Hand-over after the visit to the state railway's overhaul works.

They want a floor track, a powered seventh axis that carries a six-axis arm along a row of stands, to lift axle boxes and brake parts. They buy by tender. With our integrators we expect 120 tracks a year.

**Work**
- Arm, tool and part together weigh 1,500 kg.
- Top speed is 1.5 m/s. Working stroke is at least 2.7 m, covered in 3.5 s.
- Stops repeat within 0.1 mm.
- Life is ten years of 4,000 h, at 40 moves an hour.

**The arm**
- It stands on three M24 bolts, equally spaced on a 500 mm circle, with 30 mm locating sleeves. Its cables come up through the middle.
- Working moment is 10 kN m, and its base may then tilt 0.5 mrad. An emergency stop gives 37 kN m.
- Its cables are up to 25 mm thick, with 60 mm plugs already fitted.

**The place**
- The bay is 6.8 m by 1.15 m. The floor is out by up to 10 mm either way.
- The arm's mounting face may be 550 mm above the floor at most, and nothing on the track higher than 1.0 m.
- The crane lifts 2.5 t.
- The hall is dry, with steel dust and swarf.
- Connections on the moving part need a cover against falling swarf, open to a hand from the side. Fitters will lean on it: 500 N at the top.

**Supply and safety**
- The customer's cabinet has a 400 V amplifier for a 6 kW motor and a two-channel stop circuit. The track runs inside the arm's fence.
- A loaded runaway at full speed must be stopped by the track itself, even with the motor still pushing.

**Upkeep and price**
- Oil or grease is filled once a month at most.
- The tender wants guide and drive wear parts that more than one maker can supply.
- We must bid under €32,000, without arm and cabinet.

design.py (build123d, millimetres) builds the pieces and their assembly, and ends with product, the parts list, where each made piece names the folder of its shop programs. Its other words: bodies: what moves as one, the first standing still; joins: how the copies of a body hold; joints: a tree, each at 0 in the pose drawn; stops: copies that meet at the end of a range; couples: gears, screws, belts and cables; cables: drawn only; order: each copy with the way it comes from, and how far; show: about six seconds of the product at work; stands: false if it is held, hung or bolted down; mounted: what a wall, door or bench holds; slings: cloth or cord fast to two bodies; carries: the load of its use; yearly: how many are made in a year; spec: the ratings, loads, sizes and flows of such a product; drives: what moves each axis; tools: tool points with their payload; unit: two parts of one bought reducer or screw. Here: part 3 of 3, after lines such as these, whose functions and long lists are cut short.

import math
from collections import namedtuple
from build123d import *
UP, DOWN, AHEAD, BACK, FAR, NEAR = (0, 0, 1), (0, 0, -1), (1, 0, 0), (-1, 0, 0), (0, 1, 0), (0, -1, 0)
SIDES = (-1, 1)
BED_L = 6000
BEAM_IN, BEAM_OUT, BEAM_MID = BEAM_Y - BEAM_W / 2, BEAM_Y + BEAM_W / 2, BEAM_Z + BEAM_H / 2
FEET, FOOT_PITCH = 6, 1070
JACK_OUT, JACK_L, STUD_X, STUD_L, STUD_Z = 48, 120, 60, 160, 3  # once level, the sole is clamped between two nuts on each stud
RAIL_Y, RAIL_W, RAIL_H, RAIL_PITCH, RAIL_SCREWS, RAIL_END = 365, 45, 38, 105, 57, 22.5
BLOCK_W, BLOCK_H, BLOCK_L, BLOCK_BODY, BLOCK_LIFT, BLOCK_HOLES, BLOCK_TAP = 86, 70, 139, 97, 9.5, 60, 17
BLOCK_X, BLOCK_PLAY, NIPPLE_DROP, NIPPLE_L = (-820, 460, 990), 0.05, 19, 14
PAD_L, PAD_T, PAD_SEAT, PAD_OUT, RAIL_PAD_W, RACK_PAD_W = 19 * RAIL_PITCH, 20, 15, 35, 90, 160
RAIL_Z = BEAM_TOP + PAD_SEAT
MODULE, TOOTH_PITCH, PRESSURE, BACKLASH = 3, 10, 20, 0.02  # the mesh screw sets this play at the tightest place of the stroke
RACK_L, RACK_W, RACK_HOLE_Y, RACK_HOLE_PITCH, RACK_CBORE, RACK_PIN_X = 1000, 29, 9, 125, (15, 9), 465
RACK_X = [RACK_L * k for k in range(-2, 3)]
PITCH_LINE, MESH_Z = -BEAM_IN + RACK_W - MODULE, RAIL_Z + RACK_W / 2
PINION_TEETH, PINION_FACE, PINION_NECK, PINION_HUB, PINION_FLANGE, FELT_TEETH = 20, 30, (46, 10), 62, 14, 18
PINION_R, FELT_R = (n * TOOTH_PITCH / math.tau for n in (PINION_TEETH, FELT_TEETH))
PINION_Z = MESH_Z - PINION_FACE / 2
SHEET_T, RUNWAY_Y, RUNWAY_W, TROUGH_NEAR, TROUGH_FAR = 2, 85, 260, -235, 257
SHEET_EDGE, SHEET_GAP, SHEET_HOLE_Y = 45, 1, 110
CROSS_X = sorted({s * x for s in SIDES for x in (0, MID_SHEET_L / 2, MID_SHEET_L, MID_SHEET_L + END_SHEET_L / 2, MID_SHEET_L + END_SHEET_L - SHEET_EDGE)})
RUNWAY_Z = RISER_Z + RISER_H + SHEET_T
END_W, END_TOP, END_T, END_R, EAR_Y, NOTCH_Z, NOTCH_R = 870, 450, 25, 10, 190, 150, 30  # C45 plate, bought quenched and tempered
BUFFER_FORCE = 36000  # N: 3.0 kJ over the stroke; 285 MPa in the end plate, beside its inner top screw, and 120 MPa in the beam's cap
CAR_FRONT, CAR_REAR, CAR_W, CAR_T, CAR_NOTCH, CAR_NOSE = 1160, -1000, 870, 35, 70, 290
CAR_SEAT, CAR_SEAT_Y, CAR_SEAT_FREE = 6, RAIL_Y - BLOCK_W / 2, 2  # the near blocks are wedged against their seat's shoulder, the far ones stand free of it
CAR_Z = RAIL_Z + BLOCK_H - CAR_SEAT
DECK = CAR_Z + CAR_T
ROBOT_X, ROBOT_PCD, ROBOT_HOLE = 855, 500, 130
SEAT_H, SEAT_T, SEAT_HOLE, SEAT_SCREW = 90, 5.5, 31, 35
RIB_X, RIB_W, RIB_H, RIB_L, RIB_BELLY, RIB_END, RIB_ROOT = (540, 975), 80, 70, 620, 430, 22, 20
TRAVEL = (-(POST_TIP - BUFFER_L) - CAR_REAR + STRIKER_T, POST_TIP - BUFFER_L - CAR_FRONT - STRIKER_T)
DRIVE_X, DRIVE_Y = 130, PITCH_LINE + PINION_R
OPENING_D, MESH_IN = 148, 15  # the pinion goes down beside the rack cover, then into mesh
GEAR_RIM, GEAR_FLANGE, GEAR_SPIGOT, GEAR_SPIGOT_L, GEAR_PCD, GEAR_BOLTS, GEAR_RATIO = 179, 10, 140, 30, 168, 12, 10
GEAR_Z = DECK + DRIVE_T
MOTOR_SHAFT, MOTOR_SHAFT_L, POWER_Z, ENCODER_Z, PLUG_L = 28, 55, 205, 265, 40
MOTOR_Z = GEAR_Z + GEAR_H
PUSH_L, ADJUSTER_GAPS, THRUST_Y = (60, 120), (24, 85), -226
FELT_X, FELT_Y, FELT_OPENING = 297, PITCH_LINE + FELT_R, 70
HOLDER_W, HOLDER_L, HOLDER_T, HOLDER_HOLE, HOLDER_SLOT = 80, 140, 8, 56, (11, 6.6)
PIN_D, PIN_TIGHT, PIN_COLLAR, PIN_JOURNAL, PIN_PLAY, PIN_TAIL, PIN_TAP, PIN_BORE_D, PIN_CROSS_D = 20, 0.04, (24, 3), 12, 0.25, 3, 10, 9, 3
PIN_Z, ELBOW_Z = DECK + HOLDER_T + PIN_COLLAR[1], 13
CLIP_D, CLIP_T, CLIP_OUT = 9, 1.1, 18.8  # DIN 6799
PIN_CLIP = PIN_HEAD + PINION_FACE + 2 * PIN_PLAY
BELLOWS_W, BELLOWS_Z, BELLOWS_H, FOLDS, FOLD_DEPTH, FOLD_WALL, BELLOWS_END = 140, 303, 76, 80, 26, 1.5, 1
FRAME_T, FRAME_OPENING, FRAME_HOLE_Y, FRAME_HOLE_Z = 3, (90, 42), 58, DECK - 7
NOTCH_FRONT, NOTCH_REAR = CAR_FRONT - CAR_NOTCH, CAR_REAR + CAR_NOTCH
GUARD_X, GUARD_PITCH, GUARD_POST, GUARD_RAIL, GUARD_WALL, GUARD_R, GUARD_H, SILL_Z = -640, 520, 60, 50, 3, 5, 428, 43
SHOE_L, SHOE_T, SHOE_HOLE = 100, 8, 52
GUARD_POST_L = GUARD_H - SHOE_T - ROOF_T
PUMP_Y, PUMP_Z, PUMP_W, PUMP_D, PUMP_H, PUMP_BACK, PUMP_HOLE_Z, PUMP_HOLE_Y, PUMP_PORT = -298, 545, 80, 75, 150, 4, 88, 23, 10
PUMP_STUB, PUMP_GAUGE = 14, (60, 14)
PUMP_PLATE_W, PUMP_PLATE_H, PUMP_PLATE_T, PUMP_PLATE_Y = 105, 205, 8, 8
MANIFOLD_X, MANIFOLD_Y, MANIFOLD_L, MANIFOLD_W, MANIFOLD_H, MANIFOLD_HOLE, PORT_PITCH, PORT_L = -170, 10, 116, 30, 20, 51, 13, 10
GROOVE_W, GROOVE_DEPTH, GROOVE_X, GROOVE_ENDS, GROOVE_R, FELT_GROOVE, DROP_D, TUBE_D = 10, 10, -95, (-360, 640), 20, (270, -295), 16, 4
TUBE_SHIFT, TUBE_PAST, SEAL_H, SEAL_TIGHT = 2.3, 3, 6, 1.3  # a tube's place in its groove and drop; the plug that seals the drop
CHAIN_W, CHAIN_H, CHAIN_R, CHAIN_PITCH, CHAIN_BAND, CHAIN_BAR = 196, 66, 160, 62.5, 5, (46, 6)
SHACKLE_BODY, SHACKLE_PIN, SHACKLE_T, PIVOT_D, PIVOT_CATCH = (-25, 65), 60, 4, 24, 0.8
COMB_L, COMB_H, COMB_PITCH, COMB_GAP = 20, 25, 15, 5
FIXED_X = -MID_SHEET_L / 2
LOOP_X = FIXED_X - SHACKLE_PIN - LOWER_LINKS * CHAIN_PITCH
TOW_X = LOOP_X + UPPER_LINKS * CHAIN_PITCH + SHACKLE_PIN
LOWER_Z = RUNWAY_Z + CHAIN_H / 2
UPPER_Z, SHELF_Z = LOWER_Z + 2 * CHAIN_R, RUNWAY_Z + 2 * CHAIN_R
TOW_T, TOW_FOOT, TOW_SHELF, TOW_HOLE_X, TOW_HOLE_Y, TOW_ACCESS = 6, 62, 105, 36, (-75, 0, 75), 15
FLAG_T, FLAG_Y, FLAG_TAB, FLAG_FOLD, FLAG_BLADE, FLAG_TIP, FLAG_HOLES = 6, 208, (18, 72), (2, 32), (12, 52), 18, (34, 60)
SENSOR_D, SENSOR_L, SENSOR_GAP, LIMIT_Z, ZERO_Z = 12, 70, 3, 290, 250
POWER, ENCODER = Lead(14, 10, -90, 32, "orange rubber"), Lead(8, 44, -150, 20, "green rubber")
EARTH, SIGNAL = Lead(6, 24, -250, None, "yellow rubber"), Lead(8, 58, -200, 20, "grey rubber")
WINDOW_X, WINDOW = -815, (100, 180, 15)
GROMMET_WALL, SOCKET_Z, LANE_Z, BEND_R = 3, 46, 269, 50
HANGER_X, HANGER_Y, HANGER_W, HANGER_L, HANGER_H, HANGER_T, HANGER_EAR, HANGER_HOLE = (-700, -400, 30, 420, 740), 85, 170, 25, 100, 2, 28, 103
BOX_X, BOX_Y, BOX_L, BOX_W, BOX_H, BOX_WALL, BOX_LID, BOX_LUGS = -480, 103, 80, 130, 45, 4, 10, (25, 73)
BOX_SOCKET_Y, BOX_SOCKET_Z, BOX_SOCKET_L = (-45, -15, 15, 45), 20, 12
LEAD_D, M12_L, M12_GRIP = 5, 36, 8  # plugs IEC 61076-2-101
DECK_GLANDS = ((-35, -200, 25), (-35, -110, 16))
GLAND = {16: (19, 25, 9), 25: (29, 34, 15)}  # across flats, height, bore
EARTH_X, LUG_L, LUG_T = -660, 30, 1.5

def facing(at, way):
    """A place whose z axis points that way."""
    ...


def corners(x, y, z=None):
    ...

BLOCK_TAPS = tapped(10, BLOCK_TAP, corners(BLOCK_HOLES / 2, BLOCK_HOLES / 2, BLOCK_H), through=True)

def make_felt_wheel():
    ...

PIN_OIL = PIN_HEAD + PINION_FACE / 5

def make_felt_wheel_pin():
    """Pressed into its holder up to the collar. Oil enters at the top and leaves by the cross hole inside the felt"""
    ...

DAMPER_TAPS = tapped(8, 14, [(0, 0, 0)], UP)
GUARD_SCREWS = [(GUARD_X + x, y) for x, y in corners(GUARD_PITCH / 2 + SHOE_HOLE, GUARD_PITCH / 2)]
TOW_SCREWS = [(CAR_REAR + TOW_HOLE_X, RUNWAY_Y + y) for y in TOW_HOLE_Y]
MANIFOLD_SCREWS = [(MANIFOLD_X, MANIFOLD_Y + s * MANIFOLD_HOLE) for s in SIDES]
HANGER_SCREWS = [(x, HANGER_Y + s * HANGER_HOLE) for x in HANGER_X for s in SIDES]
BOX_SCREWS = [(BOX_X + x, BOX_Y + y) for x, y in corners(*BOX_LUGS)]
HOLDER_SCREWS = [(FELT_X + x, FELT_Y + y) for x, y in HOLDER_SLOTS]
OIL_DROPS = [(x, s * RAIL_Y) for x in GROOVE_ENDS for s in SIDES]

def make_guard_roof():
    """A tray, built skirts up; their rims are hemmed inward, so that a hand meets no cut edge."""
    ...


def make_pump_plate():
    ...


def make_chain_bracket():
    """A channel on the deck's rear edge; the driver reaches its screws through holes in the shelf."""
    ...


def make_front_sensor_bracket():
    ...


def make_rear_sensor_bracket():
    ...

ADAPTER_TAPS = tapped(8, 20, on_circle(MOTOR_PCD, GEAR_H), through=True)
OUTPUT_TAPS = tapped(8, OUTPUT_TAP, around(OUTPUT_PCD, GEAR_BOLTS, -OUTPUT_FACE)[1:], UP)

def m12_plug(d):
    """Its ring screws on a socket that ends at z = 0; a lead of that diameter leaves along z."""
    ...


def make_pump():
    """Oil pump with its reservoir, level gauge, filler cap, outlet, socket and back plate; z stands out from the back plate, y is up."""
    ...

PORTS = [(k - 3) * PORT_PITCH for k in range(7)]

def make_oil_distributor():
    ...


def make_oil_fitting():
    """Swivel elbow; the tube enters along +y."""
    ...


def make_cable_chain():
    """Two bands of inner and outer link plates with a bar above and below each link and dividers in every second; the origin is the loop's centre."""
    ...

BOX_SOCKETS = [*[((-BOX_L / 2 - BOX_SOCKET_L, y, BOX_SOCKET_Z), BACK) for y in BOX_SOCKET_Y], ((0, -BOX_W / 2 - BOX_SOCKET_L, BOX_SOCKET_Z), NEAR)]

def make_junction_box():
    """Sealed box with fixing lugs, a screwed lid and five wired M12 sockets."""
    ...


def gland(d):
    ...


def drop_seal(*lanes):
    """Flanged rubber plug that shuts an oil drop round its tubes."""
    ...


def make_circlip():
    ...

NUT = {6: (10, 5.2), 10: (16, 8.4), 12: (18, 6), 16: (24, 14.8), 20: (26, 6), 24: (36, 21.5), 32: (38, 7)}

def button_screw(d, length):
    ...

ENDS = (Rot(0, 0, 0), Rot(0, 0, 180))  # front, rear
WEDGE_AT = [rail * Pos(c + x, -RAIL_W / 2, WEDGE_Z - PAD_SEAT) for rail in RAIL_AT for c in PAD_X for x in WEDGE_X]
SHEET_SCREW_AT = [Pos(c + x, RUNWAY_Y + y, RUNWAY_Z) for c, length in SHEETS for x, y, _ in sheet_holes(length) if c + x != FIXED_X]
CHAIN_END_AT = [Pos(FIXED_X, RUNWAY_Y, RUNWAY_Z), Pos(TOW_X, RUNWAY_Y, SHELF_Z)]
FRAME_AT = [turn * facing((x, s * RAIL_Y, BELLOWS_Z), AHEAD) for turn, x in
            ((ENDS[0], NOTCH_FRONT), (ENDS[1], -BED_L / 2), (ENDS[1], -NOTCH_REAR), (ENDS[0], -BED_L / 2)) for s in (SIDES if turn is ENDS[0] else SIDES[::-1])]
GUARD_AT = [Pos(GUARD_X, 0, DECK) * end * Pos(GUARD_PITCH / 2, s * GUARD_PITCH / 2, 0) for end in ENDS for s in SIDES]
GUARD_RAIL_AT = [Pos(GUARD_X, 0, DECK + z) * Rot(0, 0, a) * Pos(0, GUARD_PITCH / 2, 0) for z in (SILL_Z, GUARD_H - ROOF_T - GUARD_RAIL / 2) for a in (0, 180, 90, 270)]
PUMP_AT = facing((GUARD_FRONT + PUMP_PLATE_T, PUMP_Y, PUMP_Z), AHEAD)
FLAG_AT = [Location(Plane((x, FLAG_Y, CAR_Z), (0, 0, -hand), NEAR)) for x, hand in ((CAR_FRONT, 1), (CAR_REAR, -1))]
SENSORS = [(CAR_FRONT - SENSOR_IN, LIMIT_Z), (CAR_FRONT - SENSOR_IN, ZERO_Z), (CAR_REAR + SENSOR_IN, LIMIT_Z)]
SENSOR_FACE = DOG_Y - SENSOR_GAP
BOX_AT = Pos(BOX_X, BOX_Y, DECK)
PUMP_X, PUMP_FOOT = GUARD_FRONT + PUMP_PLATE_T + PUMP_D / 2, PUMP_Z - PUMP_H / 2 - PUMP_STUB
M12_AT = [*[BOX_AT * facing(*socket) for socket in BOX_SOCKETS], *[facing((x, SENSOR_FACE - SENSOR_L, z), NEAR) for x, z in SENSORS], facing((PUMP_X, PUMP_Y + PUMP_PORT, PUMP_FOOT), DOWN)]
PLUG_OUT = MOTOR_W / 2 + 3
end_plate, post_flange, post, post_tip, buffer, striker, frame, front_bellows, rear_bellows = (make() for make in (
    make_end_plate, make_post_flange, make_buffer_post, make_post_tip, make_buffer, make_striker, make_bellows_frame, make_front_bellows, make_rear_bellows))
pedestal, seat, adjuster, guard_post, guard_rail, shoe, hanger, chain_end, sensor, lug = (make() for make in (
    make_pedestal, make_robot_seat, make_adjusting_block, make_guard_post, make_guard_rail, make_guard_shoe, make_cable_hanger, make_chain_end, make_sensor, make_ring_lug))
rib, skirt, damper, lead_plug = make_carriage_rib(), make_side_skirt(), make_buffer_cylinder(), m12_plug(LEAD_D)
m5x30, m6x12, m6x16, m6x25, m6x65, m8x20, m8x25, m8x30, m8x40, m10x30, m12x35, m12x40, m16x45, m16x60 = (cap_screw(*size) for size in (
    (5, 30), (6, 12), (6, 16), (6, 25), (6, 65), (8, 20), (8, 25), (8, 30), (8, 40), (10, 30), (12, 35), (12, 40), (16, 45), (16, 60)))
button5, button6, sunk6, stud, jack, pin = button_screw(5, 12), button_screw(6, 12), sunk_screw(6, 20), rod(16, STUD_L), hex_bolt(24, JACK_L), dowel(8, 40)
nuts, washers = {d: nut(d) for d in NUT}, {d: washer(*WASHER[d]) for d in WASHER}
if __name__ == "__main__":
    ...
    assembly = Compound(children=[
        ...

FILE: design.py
        Pos(FELT_X, FELT_Y, PIN_Z) * make_felt_wheel_pin(),  # Felt wheel pin-1
        Pos(FELT_X, FELT_Y, PINION_Z) * Rot(0, 0, -math.degrees(FELT_X % TOOTH_PITCH / FELT_R)) * make_felt_wheel(),  # Felt wheel-1
        Pos(FELT_X, FELT_Y, PIN_Z - PIN_CLIP - CLIP_T) * make_circlip(),  # Felt wheel clip-1
        Pos(FELT_X, FELT_Y, PIN_Z) * make_oil_fitting(),  # Oil fitting-1
        *[Pos(x, y, DECK + HOLDER_T) * m6x16 for x, y in HOLDER_SCREWS],  # Felt pin screw
        *[Pos(x, y, CAR_Z + CAR_SEAT) * ENDS[1] * drop_seal(0) for x, y in OIL_DROPS[:2]],  # Rear drop seal
        *[Pos(x, y, CAR_Z + CAR_SEAT) * drop_seal(-TUBE_SHIFT, TUBE_SHIFT) for x, y in OIL_DROPS[2:]],  # Front drop seal
        *[at * shoe for at in GUARD_AT],  # Guard shoe
        *[at * Pos(0, 0, SHOE_T + GUARD_POST_L / 2) * guard_post for at in GUARD_AT],  # Guard post
        *[at * guard_rail for at in GUARD_RAIL_AT],  # Guard rail
        facing((GUARD_X, 0, DECK + GUARD_H), DOWN) * make_guard_roof(),  # Guard roof-1
        PUMP_AT * Pos(PUMP_PLATE_Y, 0, -PUMP_PLATE_T) * make_pump_plate(),  # Pump plate-1
        *[Pos(x, y, DECK + SHOE_T) * m10x30 for x, y in GUARD_SCREWS],  # Guard screw
        PUMP_AT * make_pump(),  # Oil pump-1
        *[PUMP_AT * Pos(y, z, PUMP_BACK) * button_screw(6, 10) for y, z in corners(PUMP_HOLE_Y, PUMP_HOLE_Z)],  # Pump screw
        Pos(MANIFOLD_X, MANIFOLD_Y, DECK) * make_oil_distributor(),  # Oil distributor-1
        *[Pos(x, y, DECK + MANIFOLD_H) * m5x30 for x, y in MANIFOLD_SCREWS],  # Distributor screw
        Pos(CAR_REAR, RUNWAY_Y, DECK) * Rot(0, 0, 90) * make_chain_bracket(),  # Chain bracket-1
        *[Pos(x, y, DECK + TOW_T) * m8x20 for x, y in TOW_SCREWS],  # Chain bracket screw
        Pos(LOOP_X, RUNWAY_Y, LOWER_Z + CHAIN_R) * make_cable_chain(),  # Cable chain-1
        *[at * chain_end for at in CHAIN_END_AT],  # Chain end
        *[at * Pos(0, s * SHEET_HOLE_Y, SHACKLE_T) * button6 for at in CHAIN_END_AT for s in SIDES],  # Chain screw
        *[Pos(x, HANGER_Y, CAR_Z - HANGER_H) * hanger for x in HANGER_X],  # Cable hanger
        *[facing((x, y, CAR_Z - HANGER_T), DOWN) * m6x12 for x, y in HANGER_SCREWS],  # Hanger screw
        BOX_AT * make_junction_box(),  # Junction box-1
        *[Pos(x, y, DECK + BOX_WALL) * m6x16 for x, y in BOX_SCREWS],  # Box screw
        M12_AT[0] * m12_plug(SIGNAL.d),  # Signal plug-1
        *[at * lead_plug for at in M12_AT[1:]],  # Lead plug
        Pos(*DECK_GLANDS[1][:2], DECK) * gland(DECK_GLANDS[1][2]),  # Medium gland-1
        Pos(*DECK_GLANDS[0][:2], DECK) * gland(DECK_GLANDS[0][2]),  # Large gland-1
        FLAG_AT[0] * make_front_sensor_bracket(),  # Front sensor bracket-1
        FLAG_AT[1] * make_rear_sensor_bracket(),  # Rear sensor bracket-1
        *[at * facing((-hand * CAR_T / 2, FLAG_T, z), FAR) * m6x16 for at, hand in zip(FLAG_AT, (1, -1)) for z in FLAG_HOLES],  # Bracket screw
        *[facing((x, SENSOR_FACE, z), FAR) * sensor for x, z in SENSORS],  # Sensor
        *[facing((x, y, z), FAR) * nuts[12] for x, z in SENSORS for y in (FLAG_Y, FLAG_Y - FLAG_T - NUT[12][1])],  # Sensor nut
        *[at * frame for at in FRAME_AT],  # Bellows frame
        *[at * Pos(s * FRAME_HOLE_Y, FRAME_HOLE_Z - BELLOWS_Z, FRAME_T) * button5 for at in FRAME_AT for s in SIDES],  # Frame screw
        *[Pos(NOTCH_FRONT + FRAME_T, s * RAIL_Y, BELLOWS_Z) * front_bellows for s in SIDES],  # Front bellows
        *[Pos(FRAME_T - BED_L / 2, s * RAIL_Y, BELLOWS_Z) * rear_bellows for s in SIDES],  # Rear bellows
    ])


# ---- Cables and oil tubes ----

def way(body, *points):
    return [[body, list(at), list(heading)] for at, heading in points]


def through_chain(lead):
    """From the socket panel under the far beam, up through the trough, and round the chain to its moving end."""
    x, y = lead.socket_x, lead.lane
    loop = [((LOOP_X - CHAIN_R * math.sin(a), y, LOWER_Z + CHAIN_R * (1 - math.cos(a))), (-math.cos(a), 0, math.sin(a))) for a in (k * math.pi / 4 for k in range(5))]
    start = [((x, BEAM_OUT - 16, SOCKET_Z), NEAR)]
    if not lead.socket:
        start = [((x + 8 - LUG_L, BEAM_OUT - 4.5, SOCKET_Z), BACK), ((x - LUG_L, BEAM_OUT - 4.5, SOCKET_Z), BACK), ((x - LUG_L - 25, BEAM_OUT - 30, SOCKET_Z), NEAR), ((x, BEAM_IN, SOCKET_Z), NEAR)]
    return (way("bed", *start, ((x, y + BEND_R, SOCKET_Z), NEAR), ((x, y, SOCKET_Z + BEND_R), UP), ((x, y, RUNWAY_Z + 2), UP),
                ((x - BEND_R, y, RUNWAY_Z + 2 + BEND_R), BACK), ((FIXED_X + COMB_L / 2, y, LOWER_Z), BACK), *loop[:3])
            + way("carriage", *loop[3:], ((TOW_X + SHACKLE_BODY[1], y, UPPER_Z), AHEAD)))


def under_deck(lead):
    """From the chain down through the deck's window, and along the first two hangers."""
    x, y = WINDOW_X, lead.lane
    return [((x - BEND_R, y, UPPER_Z), AHEAD), ((x, y, UPPER_Z - BEND_R), DOWN), ((x, y, LANE_Z + BEND_R), DOWN), ((x + BEND_R, y, LANE_Z), AHEAD), ((HANGER_X[1] + 20, y, LANE_Z), AHEAD)]


def up_through(gland_at):
    x, y, d = gland_at
    return [((x - BEND_R, y, LANE_Z), AHEAD), ((x, y, LANE_Z + BEND_R), UP), ((x, y, DECK + GLAND[d][1]), UP)]


def into_plug(k):
    at = M12_AT[k]
    return [((at * Pos(0, 0, M12_L - M12_GRIP + z)).position, -at.z_axis.direction) for z in (2, -10)]


def out_of_plug(k):
    return [(at, -heading) for at, heading in into_plug(k)[::-1]]


def sensor_lead(k):
    """From a sensor along the hangers, up through the deck's window and to the junction box."""
    (x, z), lane, r = SENSORS[k], BOX_Y + BOX_SOCKET_Y[1 + k], 5 * LEAD_D
    s, up = (1 if x < WINDOW_X else -1), WINDOW_X + r
    along = [((h, lane, LANE_Z), BACK) for h in (RIB_X[1] + RIB_W / 2, *HANGER_X[::-1]) if h < x]
    return [*out_of_plug(5 + k), ((x + s * r, SENSOR_FACE - SENSOR_L - M12_L + M12_GRIP - 2 - r, z), (s, 0, 0)), *along, ((up - s * r, lane, LANE_Z), (s, 0, 0)),
            ((up, lane, LANE_Z + r), UP), ((up, lane, DECK + BOX_SOCKET_Z - r), UP), ((up + r, lane, DECK + BOX_SOCKET_Z), AHEAD), *into_plug(1 + k)]


def pump_lead():
    """Over the deck and under the guard's front rail."""
    y, z, r = PUMP_Y + PUMP_PORT, DECK + 4, 5 * LEAD_D
    return [*out_of_plug(8), ((PUMP_X, y + r, z), FAR), ((PUMP_X, y + 3 * r, z), FAR), ((PUMP_X - r, y + 4 * r, z), BACK), ((BOX_X + r, y + 4 * r, z), BACK), ((BOX_X, y + 5 * r, z), FAR), *into_plug(4)]


def oil_line(port, side, to, shift, layer):
    """From a port of the distributor along the cross groove, then round the turn toward a drop; shift and layer place it in the groove."""
    y, z, ahead = MANIFOLD_Y + PORTS[port], DECK - GROOVE_DEPTH + TUBE_D * (0.6 + 1.1 * layer), 1 if to > GROOVE_X else -1
    across, x, lane = (0, side, 0), GROOVE_X + ahead * shift, side * (RAIL_Y - shift)
    return [((MANIFOLD_X + MANIFOLD_W / 2 + 2, y, DECK + MANIFOLD_H / 2), AHEAD), ((x - 30, y, DECK + MANIFOLD_H / 2), AHEAD), ((x, y + side * 30, DECK + 4 + 3 * abs(3 - port)), across),
            ((x, side * 160, z), across), ((x, side * (RAIL_Y - GROOVE_R), z), across), ((GROOVE_X + ahead * GROOVE_R, lane, z), (ahead, 0, 0))], lane, z


def to_block(port, side, block, shift, layer):
    drop = GROOVE_ENDS[block > 0]
    points, lane, z = oil_line(port, side, drop, shift, layer)
    ahead, onward = 1 if block > 0 else -1, 1 if BLOCK_X[block] > drop else -1
    x, lane, low, r = drop + ahead * TUBE_PAST, lane if block else side * RAIL_Y, RAIL_Z + BLOCK_H - NIPPLE_DROP, 3.5 * TUBE_D
    return points + [((x - ahead * r, lane, z), (ahead, 0, 0)), ((x, lane, z - r), DOWN), ((x, lane, low + r), DOWN), ((x + onward * r, lane, low), (onward, 0, 0)),
                     ((BLOCK_X[block] - onward * (BLOCK_L / 2 + 4), side * RAIL_Y, low), (onward, 0, 0))]

def to_felt():
    points, lane, z = oil_line(0, -1, FELT_X, TUBE_SHIFT, 1)
    x, high = FELT_GROOVE[0], PIN_Z + ELBOW_Z
    return points + [((x - GROOVE_R, lane, z), AHEAD), ((x - TUBE_SHIFT, GROOVE_R - RAIL_Y, z), FAR), ((*FELT_GROOVE, DECK + 12), (0, 1, 0.5)),
                     ((FELT_X, FELT_Y - 2 * PORT_L, high), FAR), ((FELT_X, FELT_Y - PORT_L / 2, high), FAR)]


OUTLET_Y = PUMP_Y - PUMP_PORT
OIL_TUBES = [[((PUMP_X, OUTLET_Y, PUMP_FOOT + 6), DOWN), ((PUMP_X, OUTLET_Y, DECK + 34), DOWN), ((PUMP_X + 30, OUTLET_Y, DECK + 4), AHEAD), ((PUMP_X + 70, PUMP_Y + 20, DECK + 4), FAR),
              ((PUMP_X + 70, MANIFOLD_Y - 30, DECK + 4), FAR), ((MANIFOLD_X - MANIFOLD_W / 2 - PORT_L, MANIFOLD_Y, DECK + MANIFOLD_H / 2), AHEAD)], to_felt(),
             *[to_block(port, side, block, TUBE_SHIFT * (-1) ** block, block % 2) for port, (side, block) in enumerate(((-1, 2), (-1, 1), (-1, 0), (1, 0), (1, 1), (1, 2)), 1)]]


# ---- Product ----

def made(finish="#eadfd0 paint", material="mild steel S235"):
    return {"material": material, "finish": finish}


def fastener(name, finish="blackened steel"):
    return {"bought": name, "finish": finish}


def unit(name, material, finish, grams, threads=()):
    return {"bought": name, "material": material, "finish": finish, "grams": grams, "threads": list(threads)}


def thread(male, d, pitch, start, end):
    return {"male": male, "d": d, "pitch": pitch, "from": list(start), "to": list(end)}


def threads_of(holes):
    return [thread(False, h.tap, h.pitch, h.at, Vector(h.at) + Vector(h.along) * h.depth) for h in holes]


BLACK, BRIGHT, NICKEL = "blackened steel", "zinc steel", "nickel"
GEARBOX = "planetary gearbox 10:1, flange output, frame 140, 450 N m rated, 810 N m peak, 2 arcmin, taper roller output bearings for 2000 N m of tilt"
MOTOR = "AC servo motor 400 V 6 kW 4500 rpm 12.7 N m, rotor 35 kg cm2, flange 130, with 24 V holding brake of 25 N m, PTC thermal protector and multi-turn absolute encoder"
BUFFER = "hydraulic safety buffer, size 45, 100 stroke, 3.0 kJ, 36 kN, spring return, with a polyurethane-clad head"
MADE = {**{name: made() for name in (
    "Beam cap", "Cross member", "Riser", "Rail pad", "Front rack pad", "Middle rack pad", "Rear rack pad", "Foot gusset", "Foot sole", "Dog block",
    "Post flange", "Buffer post", "Post tip", "Carriage plate", "Felt wheel holder", "Striker", "Guard shoe", "Guard post", "Guard rail", "Pump plate", "Chain bracket",
    "Dog", "Zero dog", "Front sensor bracket", "Rear sensor bracket", "Motor hood")},
    **{name: made(material="structural steel S355") for name in ("Near beam", "Far beam", "Carriage rib", "Pedestal")},
    **{name: made(material="steel DC01") for name in ("End trough", "Feed trough", "Middle trough", "Rack cover", "Guard roof", "Side skirt")},
    "Floor plate": made("black paint"), "Bellows frame": made("black paint", "steel DC01"), "Robot seat": made("steel", "steel C45"),
    "Socket panel": made(BRIGHT, "steel DC01"), "Cable hanger": made(BRIGHT, "steel DC01"), "Drive plate": made(BLACK), "End plate": made(material="steel C45"),
    **{name: made(BLACK, "steel C45") for name in ("Rail wedge", "Adjusting block", "Felt wheel pin")}}
BOUGHT = {
    "Foot stud": fastener(f"ROD M16x{STUD_L}"), "Levelling screw": fastener(f"ISO4017 M24x{JACK_L}"), "Levelling nut": fastener("ISO4032 M24"),
    "Stud washer": fastener("ISO7089 M16"), "Stud nut": fastener("ISO4032 M16"), "Back nut": fastener("ISO4035 M16"), "Trough screw": fastener("ISO7380 M6x12", BRIGHT),
    "Wedge screw": fastener("ISO4762 M6x16"), "Rail screw": fastener("ISO4762 M12x35"), "Rack screw": fastener("ISO4762 M8x30"), "Rack dowel": fastener("ISO2338 8x40", "steel"),
    "Cover screw": fastener("ISO7380 M5x12", BRIGHT), "Dog screw": fastener("ISO4762 M6x16"), "Panel screw": fastener("ISO4762 M8x20"), "Earth screw": fastener("ISO4762 M6x12", BRIGHT),
    "End plate screw": fastener("ISO4762 M16x45"), "Post screw": fastener("ISO4762 M12x40"), "Block screw": fastener("ISO4762 M10x30"), "Striker screw": fastener("ISO10642 M6x20", BRIGHT),
    "Drive washer": fastener("ISO7089 M12"), "Drive screw": fastener("ISO4762 M12x40"), "Gearbox screw": fastener("ISO4762 M6x25"), "Pinion screw": fastener("ISO4762 M8x25"),
    "Pinion dowel": fastener("ISO2338 8x20", "steel"), "Pedestal screw": fastener("ISO4762 M16x60"), "Seat screw": fastener("ISO10642 M5x16", BRIGHT),
    "Buffer screw": fastener("ISO10642 M8x30"), "Skirt screw": fastener("ISO7380 M5x12", BRIGHT), "Dog block screw": fastener("ISO4762 M6x65", BRIGHT),
    "Motor screw": fastener("ISO4762 M8x25"), "Hood screw": fastener("ISO4762 M8x20"), "Adjusting block screw": fastener("ISO4762 M8x40"), "Mesh screw": fastener(f"ISO4017 M10x{PUSH_L[0]}"),
    "Thrust screw": fastener(f"ISO4017 M10x{PUSH_L[1]}"), "Adjusting nut": fastener("ISO4032 M10"), "Felt wheel clip": fastener("DIN6799 9"), "Felt pin screw": fastener("ISO4762 M6x16", BRIGHT),
    "Guard screw": fastener("ISO4762 M10x30"), "Pump screw": fastener("ISO7380 M6x10", BRIGHT), "Distributor screw": fastener("ISO4762 M5x30"),
    "Chain bracket screw": fastener("ISO4762 M8x20"), "Chain screw": fastener("ISO7380 M6x12", BRIGHT), "Hanger screw": fastener("ISO4762 M6x12"), "Box screw": fastener("ISO4762 M6x16"),
    "Bracket screw": fastener("ISO4762 M6x16"), "Sensor nut": fastener("ISO4035 M12x1", NICKEL), "Frame screw": fastener("ISO7380 M5x12", BRIGHT), "Earth nut": fastener("ISO4032 M6", BRIGHT),
    "Earth washer": unit("toothed lock washer DIN 6797 A 6.4", "spring steel", BRIGHT, 0.3),
    "Rail": unit("profile rail size 45, 5925 long, hardened and ground", "bearing steel 100Cr6", "steel", 61700),
    "Rail cap": unit("rail hole cap C12", "acetal (POM)", "green plastic", 1.5),
    "Guide block": unit("ball guide block size 45, narrow, preloaded, 77 kN dynamic, with seals and tube fitting", "bearing steel 100Cr6", "steel", 2730, threads_of(BLOCK_TAPS)),
    "Rack": unit("helical rack module 3, 29 x 29 x 1000, right hand, quality 6, hardened and ground", "steel C45", BLACK, 5600),
    "Pinion": unit("helical flange pinion module 3, 20 teeth, left hand, ISO 9409-1-80, case-hardened and ground, 11 kN", "case-hardening steel 16MnCr5", "steel", 2200),
    "Felt wheel": unit("felt lubricating pinion module 3, 18 teeth, left hand", "felt", "#b9b2a0 felt", 35),
    "Gearbox": unit(GEARBOX, "steel C45", "aluminium", 11000, threads_of(ADAPTER_TAPS)),
    "Gearbox output": unit(GEARBOX, "alloy steel 42CrMo4", "steel", 4500, threads_of(OUTPUT_TAPS)),
    "Gearbox input": unit(GEARBOX, "alloy steel 42CrMo4", "steel", 1000),
    "Motor": unit(MOTOR, "aluminium 6061-T6", "#2b2d30 paint", 13500, [thread(True, POWER.socket, 1.5, (-PLUG_OUT, 0, POWER_Z), (-PLUG_OUT - 12, 0, POWER_Z)),
                                                                     thread(True, ENCODER.socket, 1.5, (0, PLUG_OUT, ENCODER_Z), (0, PLUG_OUT + 12, ENCODER_Z))]),
    "Motor rotor": unit(MOTOR, "steel C45", "steel", 5500),
    "Power plug": unit("keyed angled motor plug, wired on site, 4 + 2 poles, 630 V 45 A", "zinc", NICKEL, 220, [thread(False, POWER.socket, 1.5, (0, 0, 0), (0, 0, 12))]),
    "Encoder plug": unit("keyed angled encoder plug, wired on site, 10 poles, shielded", "zinc", NICKEL, 70, [thread(False, ENCODER.socket, 1.5, (0, 0, 0), (0, 0, 12))]),
    "Power socket": unit("keyed panel socket, 4 + 2 poles, 630 V 45 A", "zinc", NICKEL, 180, [thread(True, POWER.socket, 1.5, (0, 0, 0), (0, 0, -24))]),
    "Encoder socket": unit("keyed panel socket, 10 poles, shielded", "zinc", NICKEL, 60, [thread(True, ENCODER.socket, 1.5, (0, 0, 0), (0, 0, -24))]),
    "Signal socket": unit("keyed panel socket, 8 poles, 24 V 6 A", "zinc", NICKEL, 60, [thread(True, SIGNAL.socket, 1.5, (0, 0, 0), (0, 0, -24))]),
    "Large socket nut": unit("lock nut M32 x 1.5", "brass C360", NICKEL, 25, [thread(False, 32, 1.5, (0, 0, 0), (0, 0, NUT[32][1]))]),
    "Small socket nut": unit("lock nut M20 x 1.5", "brass C360", NICKEL, 12, [thread(False, 20, 1.5, (0, 0, 0), (0, 0, NUT[20][1]))]),
    "Earth lug": unit("crimp ring lug M6, 6 mm2", "copper", "tin", 5),
    "Large grommet": unit("grommet 15 x 21", "rubber", "black rubber", 3), "Small grommet": unit("grommet 9 x 15", "rubber", "black rubber", 2),
    "Earth grommet": unit("grommet 7 x 13", "rubber", "black rubber", 1), "Harness grommet": unit("grommet 100 x 106", "rubber", "black rubber", 12),
    "Rear drop seal": unit("grommet 16, for one 4 mm tube", "rubber NBR", "black rubber", 2), "Front drop seal": unit("grommet 16, for two 4 mm tubes", "rubber NBR", "black rubber", 2),
    **{f"{name} gland": unit(f"cable gland M{d} x 1.5", "PA6", "grey plastic", d, [thread(True, d, 1.5, (0, 0, 0), (0, 0, -8))]) for name, d in (("Medium", 16), ("Large", 25))},
    "Junction box": unit("junction box IP65, 130 x 80 x 45, wired to five keyed M12 sockets", "aluminium A380", "#d9d6cf paint", 450,
                         [thread(True, SENSOR_D, 1, at, Vector(at) - Vector(out) * BOX_SOCKET_L) for at, out in BOX_SOCKETS]),
    **{name: unit(f"keyed M12 plug, {poles} poles, 30 V 2 A", "PA6", "black plastic", 15, [thread(False, SENSOR_D, 1, (0, 0, -M12_GRIP), (0, 0, 0))]) for name, poles in (("Signal plug", 8), ("Lead plug", 5))},
    "Sensor": unit("inductive sensor M12 with M12 socket, 24 V, PNP normally closed, 4 mm", "brass C360", NICKEL, 40, [thread(True, SENSOR_D, 1, (0, 0, 0), (0, 0, -SENSOR_L))]),
    "Oil pump": unit("electric oil pump 24 V 20 W, 20 bar, with 0.5 l reservoir, relief valve, and level and pressure contacts", "aluminium A380", "#dfe6ee plastic", 1500,
                     [thread(True, SENSOR_D, 1, (PUMP_PORT, -PUMP_H / 2 - PUMP_STUB, PUMP_D / 2), (PUMP_PORT, -PUMP_H / 2, PUMP_D / 2))]),
    "Oil distributor": unit("piston metering oil distributor, 7 outlets for 4 mm tube, 0.1 cm3 at each for a pump cycle", "aluminium 6061-T6", "aluminium", 220),
    "Oil fitting": unit("swivel elbow tube fitting M10 x 1 taper for 4 mm tube", "brass C360", "brass", 18, [thread(True, 10, 1, (0, 0, 0), (0, 0, 3 - PIN_TAP))]),
    "Buffer cylinder": unit(BUFFER, "steel C45", BLACK, 1800, threads_of(DAMPER_TAPS)),
    "Buffer": unit(BUFFER, "steel C45", "#c8202f plastic", 860),
    "Cable chain": unit("cable chain 54 x 176 inside, R 160, 41 links, with opening bars and dividers", "PA6", "black plastic", 10000),
    "Chain end": unit("cable chain end bracket, open above, with strain relief comb", "PA6-GF30", "black plastic", 230),
    "Front bellows": unit("pleated bellows 140 x 76, 80 folds, coated fabric on stiffeners, 300 to 3800 long", "fabric", "#141416 fabric", 2800),
    "Rear bellows": unit("pleated bellows 140 x 76, 80 folds, coated fabric on stiffeners, 300 to 3800 long", "fabric", "#141416 fabric", 2800),
}


def some(name, *numbers):
    return [f"{name}-{k}" for k in numbers]


def each(name, count, first=1):
    return some(name, *range(first, first + count))


def put(copies, heading=UP, travel=700):
    return {"put": copies, "from": list(heading), "travel": travel}


def by_path(copies, *moves):
    return {"put": copies, "path": [list(m) for m in moves]}


def one_by_one(copies, heading=UP, travel=700):
    return [put([c], heading, travel) for c in copies]


def halves(name, count, ways, travel):
    """The first half of the copies comes from one side, the second from the other."""
    return [put(each(name, count // 2, 1 + k * count // 2), heading, travel) for k, heading in enumerate(ways)]


BEAMS = ["Near beam-1", "Far beam-1"]
RACK_PADS = ["Rear rack pad-1", "Middle rack pad-1", "Front rack pad-1"]
PLATE = "Carriage plate-1"
DROP_SEALS = each("Rear drop seal", 2) + each("Front drop seal", 2)
BLOCK_WEDGES, BLOCK_WEDGE_SCREWS = (each(name, len(BLOCK_X), len(WEDGE_AT) + 1) for name in ("Rail wedge", "Wedge screw"))
HANGERS, PINION_SCREWS = each("Cable hanger", len(HANGER_X)), each("Pinion screw", len(OUTPUT_TAPS))
# MAG welds; those of the beams' caps go through the whole wall, on a ground bevel that isn't drawn
# Bed and carriage are stress-relieved at 600 C before their seats are milled; the bed is milled whole on the portal mill, in one set-up
WELDS = [*[(c, beam) for c in each("Cross member", len(CROSS_X)) for beam in BEAMS], *[(r, f"Cross member-{k // 2 + 1}") for k, r in enumerate(each("Riser", 2 * len(CROSS_X)))],
         *zip(each("Beam cap", 4), (BEAMS + BEAMS[::-1])), *[(p, BEAMS[0]) for p in RACK_PADS], *[(p, BEAMS[1]) for p in each("Rail pad", 3)],
         *[pair for row in (RACK_PADS, each("Rail pad", 3)) for pair in zip(row, row[1:])],
         *[(g, other) for k, g in enumerate(each("Foot gusset", 4 * FEET)) for other in (BEAMS[k // (2 * FEET)], f"Foot sole-{k // 2 + 1}")],
         *[(f"Buffer post-{k}", f"{end}-{k}") for k in range(1, 5) for end in ("Post flange", "Post tip")],
         *[(r, PLATE) for r in each("Carriage rib", 2)],
         *zip(each("Guard shoe", 4), each("Guard post", 4)), ("Pump plate-1", "Guard post-1"), *[("Guard roof-1", r) for r in each("Guard rail", 4, 5)],
         *[(f"Guard rail-{k + 1}", f"Guard post-{p}") for k, posts in enumerate(2 * [(2, 3), (1, 4), (3, 4), (1, 2)]) for p in posts]]
BELLOWS = {"Front bellows-1": (1, 3), "Front bellows-2": (2, 4), "Rear bellows-1": (5, 7), "Rear bellows-2": (6, 8)}
# Cap screws are class 12.9; those on the carriage take threadlocker. It is no join here
JOINS = [*[[a, b, "weld"] for a, b in WELDS],
         *[[c, f"Rail-{k // RAIL_SCREWS + 1}", "press"] for k, c in enumerate(each("Rail cap", 2 * RAIL_SCREWS))],
         *[[c, RACK_PADS[round(x / PAD_L) + 1], "press"] for c, x in zip(each("Rack dowel", 10), [c + s * RACK_PIN_X for c in RACK_X for s in SIDES])],
         *[[b, f"Bellows frame-{k}", "glue"] for b, frames in BELLOWS.items() for k in frames],
         ["Pinion dowel-1", "Pinion-1", "press"], ["Felt wheel pin-1", "Felt wheel holder-1", "press"], *[[c, PLATE, "press"] for c in DROP_SEALS],
         *[["Cable chain-1", end, "snap"] for end in each("Chain end", 2)]]
CARRIAGE = [PLATE, *each("Guide block", 6), *each("Block screw", 24), *each("Pedestal", 3), *each("Robot seat", 3), *each("Striker", 4), *each("Striker screw", 8),
            *each("Carriage rib", 2), *each("Pedestal screw", 12), *each("Seat screw", 6), *each("Side skirt", 2), *each("Skirt screw", 10), *BLOCK_WEDGES, *BLOCK_WEDGE_SCREWS, *DROP_SEALS,
            "Drive plate-1", *each("Drive washer", 4), *each("Drive screw", 4), "Gearbox-1", *each("Gearbox screw", GEAR_BOLTS), "Motor-1", *each("Motor screw", 4), "Power plug-1", "Encoder plug-1", "Motor hood-1", *each("Hood screw", 4),
            *each("Adjusting block", 2), *each("Adjusting block screw", 4), "Mesh screw-1", "Thrust screw-1", *each("Adjusting nut", 2),
            "Felt wheel holder-1", "Felt wheel pin-1", "Felt wheel clip-1", "Oil fitting-1", *each("Felt pin screw", 2), *each("Guard shoe", 4), *each("Guard post", 4), *each("Guard rail", 8), "Guard roof-1",
            "Pump plate-1", *each("Guard screw", 4), "Oil pump-1", *each("Pump screw", 4), "Oil distributor-1", *each("Distributor screw", 2), "Chain bracket-1",
            *each("Chain bracket screw", 3), "Cable chain-1", "Chain end-2", *each("Chain screw", 2, 3), *HANGERS, *each("Hanger screw", len(HANGER_SCREWS)), "Junction box-1",
            *each("Box screw", 4), "Signal plug-1", *each("Lead plug", 8), "Medium gland-1", "Large gland-1", "Earth lug-2", "Earth washer-2", "Earth screw-2", "Front sensor bracket-1", "Rear sensor bracket-1",
            *each("Bracket screw", 4), *each("Sensor", 3), *each("Sensor nut", 6), *some("Bellows frame", 1, 2, 5, 6), *each("Frame screw", 4), *each("Frame screw", 4, 9), *BELLOWS]
ORDER = [
    {"group": "bed", "steps": [
        {"put": BEAMS[:1]}, put(each("Cross member", len(CROSS_X)), FAR), put(BEAMS[1:], FAR), *halves("Beam cap", 4, (AHEAD, BACK), 100), put(each("Riser", 2 * len(CROSS_X))),
        *one_by_one(RACK_PADS + each("Rail pad", 3)), *halves("Foot gusset", 4 * FEET, (NEAR, FAR), 200), put(each("Foot sole", 2 * FEET), DOWN, 100)]},
    {"group": "carriage", "steps": [{"put": [PLATE]}, put(each("Carriage rib", 2), DOWN)]},
    {"group": "guard", "steps": [
        {"put": each("Guard post", 4)}, put(each("Guard rail", 4), DOWN), put(each("Guard rail", 4, 5)), put(each("Guard shoe", 4), DOWN), put(["Pump plate-1"], AHEAD), put(["Guard roof-1"])]},
    *[{"group": f"post {k}", "steps": [{"put": [f"Buffer post-{k}"]}, put([f"Post flange-{k}"], out), put([f"Post tip-{k}"], back),
                                       put([f"Buffer cylinder-{k}", f"Buffer-{k}"], back), put([f"Buffer screw-{k}"], out)]}
      for k, (out, back) in enumerate(2 * [(AHEAD, BACK)] + 2 * [(BACK, AHEAD)], 1)],
    {"group": "levelling screws", "steps": [{"put": each("Levelling screw", 2 * FEET)}, put(each("Levelling nut", 2 * FEET), DOWN, 100)]},
    {"put": each("Floor plate", 2 * FEET)}, put(each("Foot stud", 4 * FEET)), put(each("Back nut", 4 * FEET)), put(["@bed"]), put(["@levelling screws"]), put(each("Stud washer", 4 * FEET)), put(each("Stud nut", 4 * FEET)),
    *one_by_one([*each("End trough", 2), "Feed trough-1", "Middle trough-1"]), put(each("Trough screw", len(SHEET_SCREW_AT))), put(["Large grommet-1", *each("Small grommet", 2), "Earth grommet-1", "Harness grommet-1"]),
    put(["Chain end-1"]), put(each("Chain screw", 2)),
    put(each("Dog block", 3)), by_path(each("Dog block screw", 6), (0, -100, 0), (0, 0, 500)), put([*each("Dog", 2), "Zero dog-1"]), put(each("Dog screw", 6)),
    {"group": "socket panel", "steps": [
        {"put": ["Socket panel-1"]}, put(["Power socket-1", "Encoder socket-1", "Signal socket-1"], FAR), put(["Large socket nut-1", *each("Small socket nut", 2), "Earth lug-1"], NEAR),
        put(["Earth washer-1"], NEAR), put(["Earth screw-1"], NEAR), put(["Earth nut-1"], FAR)]},
    put(["@socket panel"], FAR), put(each("Panel screw", 2), FAR),
    put(each("Rail", 2)), put(each("Rail wedge", len(WEDGE_AT))), put(each("Wedge screw", len(WEDGE_AT))), put(each("Rail screw", 2 * RAIL_SCREWS)), put(each("Rail cap", 2 * RAIL_SCREWS)),
    *[by_path([c], (0, 60, 0), (0, 0, 500)) for c in each("Rack", len(RACK_X))], put(each("Rack screw", 8 * len(RACK_X))), put(each("Rack dowel", 2 * len(RACK_X))),
    put(each("Rack cover", 3)), put(each("Cover screw", 12)),
    *[put(some("Guide block", k, k + 3), AHEAD, BED_L / 2 + 200 - x) for k, x in enumerate(BLOCK_X, 1)],
    {"group": "fitted carriage", "steps": [
        {"put": ["@carriage"]}, put(each("Pedestal", 3)), put(each("Pedestal screw", 12), DOWN), put(each("Robot seat", 3)), put(each("Seat screw", 6)),
        put(HANGERS + DROP_SEALS, DOWN), put(each("Hanger screw", len(HANGER_SCREWS)), DOWN),
        put(["Medium gland-1", "Large gland-1"]), *halves("Striker", 4, (AHEAD, BACK), 100), *halves("Striker screw", 8, (AHEAD, BACK), 100),
        put(["Front sensor bracket-1"], AHEAD), put(["Rear sensor bracket-1"], BACK), *halves("Bracket screw", 4, (AHEAD, BACK), 100),
        put(each("Sensor", 3), FAR), put(some("Sensor nut", 1, 3, 5), FAR), put(some("Sensor nut", 2, 4, 6), NEAR), put(each("Lead plug", 3, 5), NEAR)]},
    put(["@fitted carriage"]), *[by_path(copies, (0, 0, -25), (0, -200, 0)) for copies in (BLOCK_WEDGES, BLOCK_WEDGE_SCREWS)], put(each("Block screw", 24)),
    *halves("Side skirt", 2, (NEAR, FAR), 200), *halves("Skirt screw", 10, (NEAR, FAR), 200),
    # The dowel is pressed in with the pinion's flange on a ring anvil, so the gearbox's bearings take none of the force
    {"group": "pinion", "steps": [{"put": ["Pinion-1"]}, put(["Pinion dowel-1"], UP, 100)]},
    {"group": "drive", "steps": [
        {"put": ["Gearbox-1", "Gearbox output-1", "Gearbox input-1"]}, put(["Drive plate-1"], DOWN), put(each("Gearbox screw", GEAR_BOLTS)), put(["@pinion"], DOWN),
        *[by_path([c], (0, 0, -26), (4 * h.at[0], 4 * h.at[1], 0)) for c, h in zip(PINION_SCREWS, OUTPUT_TAPS)]]},
    by_path(["@drive"], (0, MESH_IN, 0), (0, 0, 600)), put(each("Drive washer", 4)), put(each("Drive screw", 4)),
    {"group": "felt wheel", "steps": [{"put": ["Felt wheel holder-1"]}, put(["Felt wheel pin-1"]), put(["Felt wheel-1"], DOWN, 100), put(["Felt wheel clip-1"], BACK, 100), put(["Oil fitting-1"])]},
    by_path(["@felt wheel"], (0, MESH_IN, 0), (0, 0, 600)), put(each("Felt pin screw", 2)),
    put(each("Adjusting block", 2)), put(each("Adjusting block screw", 4)),
    *[{"group": name, "steps": [{"put": [screw]}, put([f"Adjusting nut-{k}"], back, 150)]} for name, screw, k, back in (("mesh screw", "Mesh screw-1", 1, NEAR), ("thrust screw", "Thrust screw-1", 2, BACK))],
    by_path(["@mesh screw"], (0, 60, 0), (0, 0, 500)), by_path(["@thrust screw"], (PUSH_L[1], 0, 0), (0, 0, 500)),
    put(["Motor-1", "Motor rotor-1"]), put(each("Motor screw", 4)), by_path(["Power plug-1"], (-30, 0, 0), (0, 0, 300)), put(["Encoder plug-1"], FAR),
    put(["Oil distributor-1", "Junction box-1", "Earth lug-2"]), put(["Earth washer-2"]), put([*each("Distributor screw", 2), *each("Box screw", 4), "Earth screw-2"]),
    *halves("End plate", 2, (AHEAD, BACK), 200), *halves("End plate screw", 16, (AHEAD, BACK), 200), put([f"@post {k}" for k in range(1, 5)]), *halves("Post screw", 8, (AHEAD, BACK), 200),
    *[{"group": b, "steps": [{"put": [b]}, *[put([f"Bellows frame-{k}"], heading, 100) for k, heading in zip(frames, (BACK, AHEAD) if "Front" in b else (AHEAD, BACK))]]} for b, frames in BELLOWS.items()],
    *[put([f"@{b}"]) for b in BELLOWS], *[by_path(each("Frame screw", 4, 1 + 4 * k), (s * 20, 0, 0), (0, 0, 600)) for k, s in enumerate((1, -1, -1, 1))],
    put(["@guard"]), *[by_path(each("Guard screw", 2, 1 + 2 * k), (0, 0, 35), (s * 60, 0, 0), (0, 0, 600)) for k, s in enumerate(SIDES)],
    by_path(["Oil pump-1"], (60, 0, 0), (0, -400, 0)), by_path(each("Pump screw", 4), (120, 0, 0), (0, -400, 0)),
    by_path(["Chain bracket-1"], (-200, 0, 0), (0, 0, 600)), put(each("Chain bracket screw", 3)), by_path(["Chain end-2"], (-200, 0, 0), (0, 0, 600)), put(each("Chain screw", 2, 3)),
    by_path(["Cable chain-1"], (-450, 0, 0), (0, 0, 800)),
    by_path(["Signal plug-1", *each("Lead plug", 3)], (-30, 0, 0), (0, 0, 200), (0, 600, 0)), by_path(["Lead plug-4"], (0, -30, 0), (0, 0, 200), (0, 600, 0)),
    by_path(["Lead plug-8"], (0, 0, -12), (0, -400, 0)),
    put(["Motor hood-1"]), put(each("Hood screw", 4)),
]

RATED_TORQUE, PEAK_TORQUE, MOTOR_RPM, EFFICIENCY, PAYLOAD = 12.7, 32, 4500, 0.97, 1500
THRUST = GEAR_RATIO * EFFICIENCY * 1000 / PINION_R  # N for each N m at the motor
ROBOT_SEAT = [ROBOT_X, 0, DECK + SEAT_H]

product = {
    "name": "Floor track (seventh axis) for an industrial robot",
    "yearly": 120,
    "pieces": {**{name: {"folder": name.lower().replace(" ", "_"), **piece} for name, piece in MADE.items()}, **BOUGHT},
    "bodies": {"bed": [], "carriage": CARRIAGE, "pinion": ["Gearbox output-1", "Pinion dowel-1", "Pinion-1", *PINION_SCREWS],
               "rotor": ["Motor rotor-1", "Gearbox input-1"], "felt wheel": ["Felt wheel-1"]},
    "joins": JOINS,
    "joints": [
        {"name": "travel", "type": "slide", "on": "bed", "moves": "carriage", "at": [BLOCK_X[1], 0, RAIL_Z + RAIL_H], "axis": AHEAD, "range": TRAVEL},
        {"name": "pinion", "type": "hinge", "on": "carriage", "moves": "pinion", "at": [DRIVE_X, DRIVE_Y, GEAR_Z], "axis": UP},
        {"name": "rotor", "type": "hinge", "on": "carriage", "moves": "rotor", "at": [DRIVE_X, DRIVE_Y, MOTOR_Z], "axis": UP},
        {"name": "felt wheel", "type": "hinge", "on": "carriage", "moves": "felt wheel", "at": [FELT_X, FELT_Y, MESH_Z], "axis": UP}],
    # The range is from buffer to buffer, and the limit sensors leave 2,774 mm of it for work. The plungers move only in a crash and stand with the bed
    "stops": [{"joint": "travel", "at": TRAVEL[1], "between": ["Striker-1", "Buffer-1"]}, {"joint": "travel", "at": TRAVEL[0], "between": ["Striker-3", "Buffer-3"]}],
    "couples": [
        # Pinion and felt wheel pass from rack to rack; the one that they stand on is named
        {"follows": "pinion", "drive": "travel", "ratio": -360 / (PINION_TEETH * TOOTH_PITCH), "between": ["Pinion-1", "Rack-3"]},
        {"follows": "felt wheel", "drive": "travel", "ratio": -360 / (FELT_TEETH * TOOTH_PITCH), "between": ["Felt wheel-1", "Rack-3"]},
        {"follows": "rotor", "drive": "pinion", "ratio": GEAR_RATIO, "between": ["Gearbox input-1", "Gearbox output-1"], "unit": True}],
    # Moving mass 2,180 kg, 5.5 times that of rotor and sun shaft as the rack feels it (395 kg); 1.5 m/s2 takes 4.2 kN for a second, and the brake holds 7.9 kN.
    # Peak thrust tilts the gearbox's bearings with 1.8 kN m; its 310 N m pass by friction under eleven M8, good for 1,500 N m. Lost motion: 0.02 mm teeth + 0.02 mm gearbox.
    # Full load at full speed is 2.9 kJ, and a runaway motor adds 1.0 kJ over the buffers' stroke: the two at an end take 6.0 kJ with no help from drive or brake.
    "drives": [{"joint": "travel", "by": ["Motor-1", "Motor rotor-1"], "rated": round(RATED_TORQUE * THRUST, -2), "peak": math.floor(PEAK_TORQUE * THRUST / 100) * 100,
                "speed": MOTOR_RPM / 60 / GEAR_RATIO * PINION_TEETH * TOOTH_PITCH, "brake": True}],
    "tools": [{"on": "Robot seat-1", "at": ROBOT_SEAT, "payload_kg": PAYLOAD}],
    "carries": [{"on": each("Robot seat", 3), "newtons": round(PAYLOAD * 9.81)}],
    "slings": [[c, "bed", "carriage"] for c in [*BELLOWS, "Cable chain-1"]],
    # Supply, from the cabinet (380 V three-phase behind a 20 A breaker; PLC, servo amplifier, braking resistor, 24 V supply, safety relay) to the socket panel:
    #   motor: 400 V from the amplifier, 13 A rated, 34 A peak; power socket, orange cable 4 x 4 mm2 with earth core, power plug
    #   brake: 24 V 1 A from the amplifier's brake output; shielded pair in the orange cable
    #   encoder: 5 V 0.2 A and serial data to the amplifier, with the winding's PTC on a pair of its own; encoder socket, green cable, encoder plug
    #   24 V behind a 2 A fuse: signal socket, grey cable 8 x 0.75 mm2, junction box; from there, on leads with a plug at each end, the oil pump (0.9 A, PLC output)
    #     with its level and pressure contacts (PLC inputs), the zero sensor (PLC input) and the two limit sensors (amplifier's overtravel inputs), 15 mA each
    #   earth: the power socket's earth pin to the panel and the bed; 6 mm2 from the panel to a bare spot on the carriage plate
    #   stop: the cabinet's two-channel button brakes the axis, takes the torque off and drops the brake
    "cables": [
        {"d": POWER.d, "finish": POWER.finish, "through": through_chain(POWER) + way(
            "carriage", *under_deck(POWER), *up_through(DECK_GLANDS[0]), ((DRIVE_X - PLUG_OUT - PLUG_L + 4, DRIVE_Y, MOTOR_Z + POWER_Z - PLUG_L - 20), UP),
            ((DRIVE_X - PLUG_OUT - PLUG_L + 4, DRIVE_Y, MOTOR_Z + POWER_Z - PLUG_L + 10), UP))},
        {"d": ENCODER.d, "finish": ENCODER.finish, "through": through_chain(ENCODER) + way(
            "carriage", *under_deck(ENCODER), *up_through(DECK_GLANDS[1]), ((DRIVE_X, DRIVE_Y + PLUG_OUT + PLUG_L - 4, MOTOR_Z + ENCODER_Z - PLUG_L - 20), UP),
            ((DRIVE_X, DRIVE_Y + PLUG_OUT + PLUG_L - 4, MOTOR_Z + ENCODER_Z - PLUG_L + 10), UP))},
        {"d": EARTH.d, "finish": EARTH.finish, "through": through_chain(EARTH) + way("carriage", *[((EARTH_X - LUG_L + x, EARTH.lane, DECK + 4.5), AHEAD) for x in (-4, 8)])},
        {"d": SIGNAL.d, "finish": SIGNAL.finish, "through": through_chain(SIGNAL) + way("carriage", *into_plug(0))},
        *[{"d": LEAD_D, "finish": "black rubber", "through": way("carriage", *points)} for points in (*map(sensor_lead, range(len(SENSORS))), pump_lead())],
        *[{"d": TUBE_D, "finish": "copper", "through": way("carriage", *points)} for points in OIL_TUBES]],
    "order": ORDER,
    "show": [{"move": {"travel": to}, "seconds": seconds} for to, seconds in ((1300, 2), (-600, 2.6), (0, 1.4))],
    "stands": False,
    "mounted": each("Floor plate", 2 * FEET),
    "spec": {"grams": 1925000,
             "size": [BED_L + 2 * END_T + 32, None, None], "volts": 400, "watts": 6000,
             "loads": [{"on": f"Post flange-{k}", "newtons": BUFFER_FORCE, "way": list(out)} for k, out in ((1, AHEAD), (3, BACK))],
             "flows": [{"of": "oil", "bar": 1, "in": [FELT_X, FELT_Y - PORT_L, PIN_Z + ELBOW_Z],
                        "out": [FELT_X, FELT_Y - PIN_JOURNAL / 2 + 1, PIN_Z - PIN_OIL], "bore": 2}]},
}
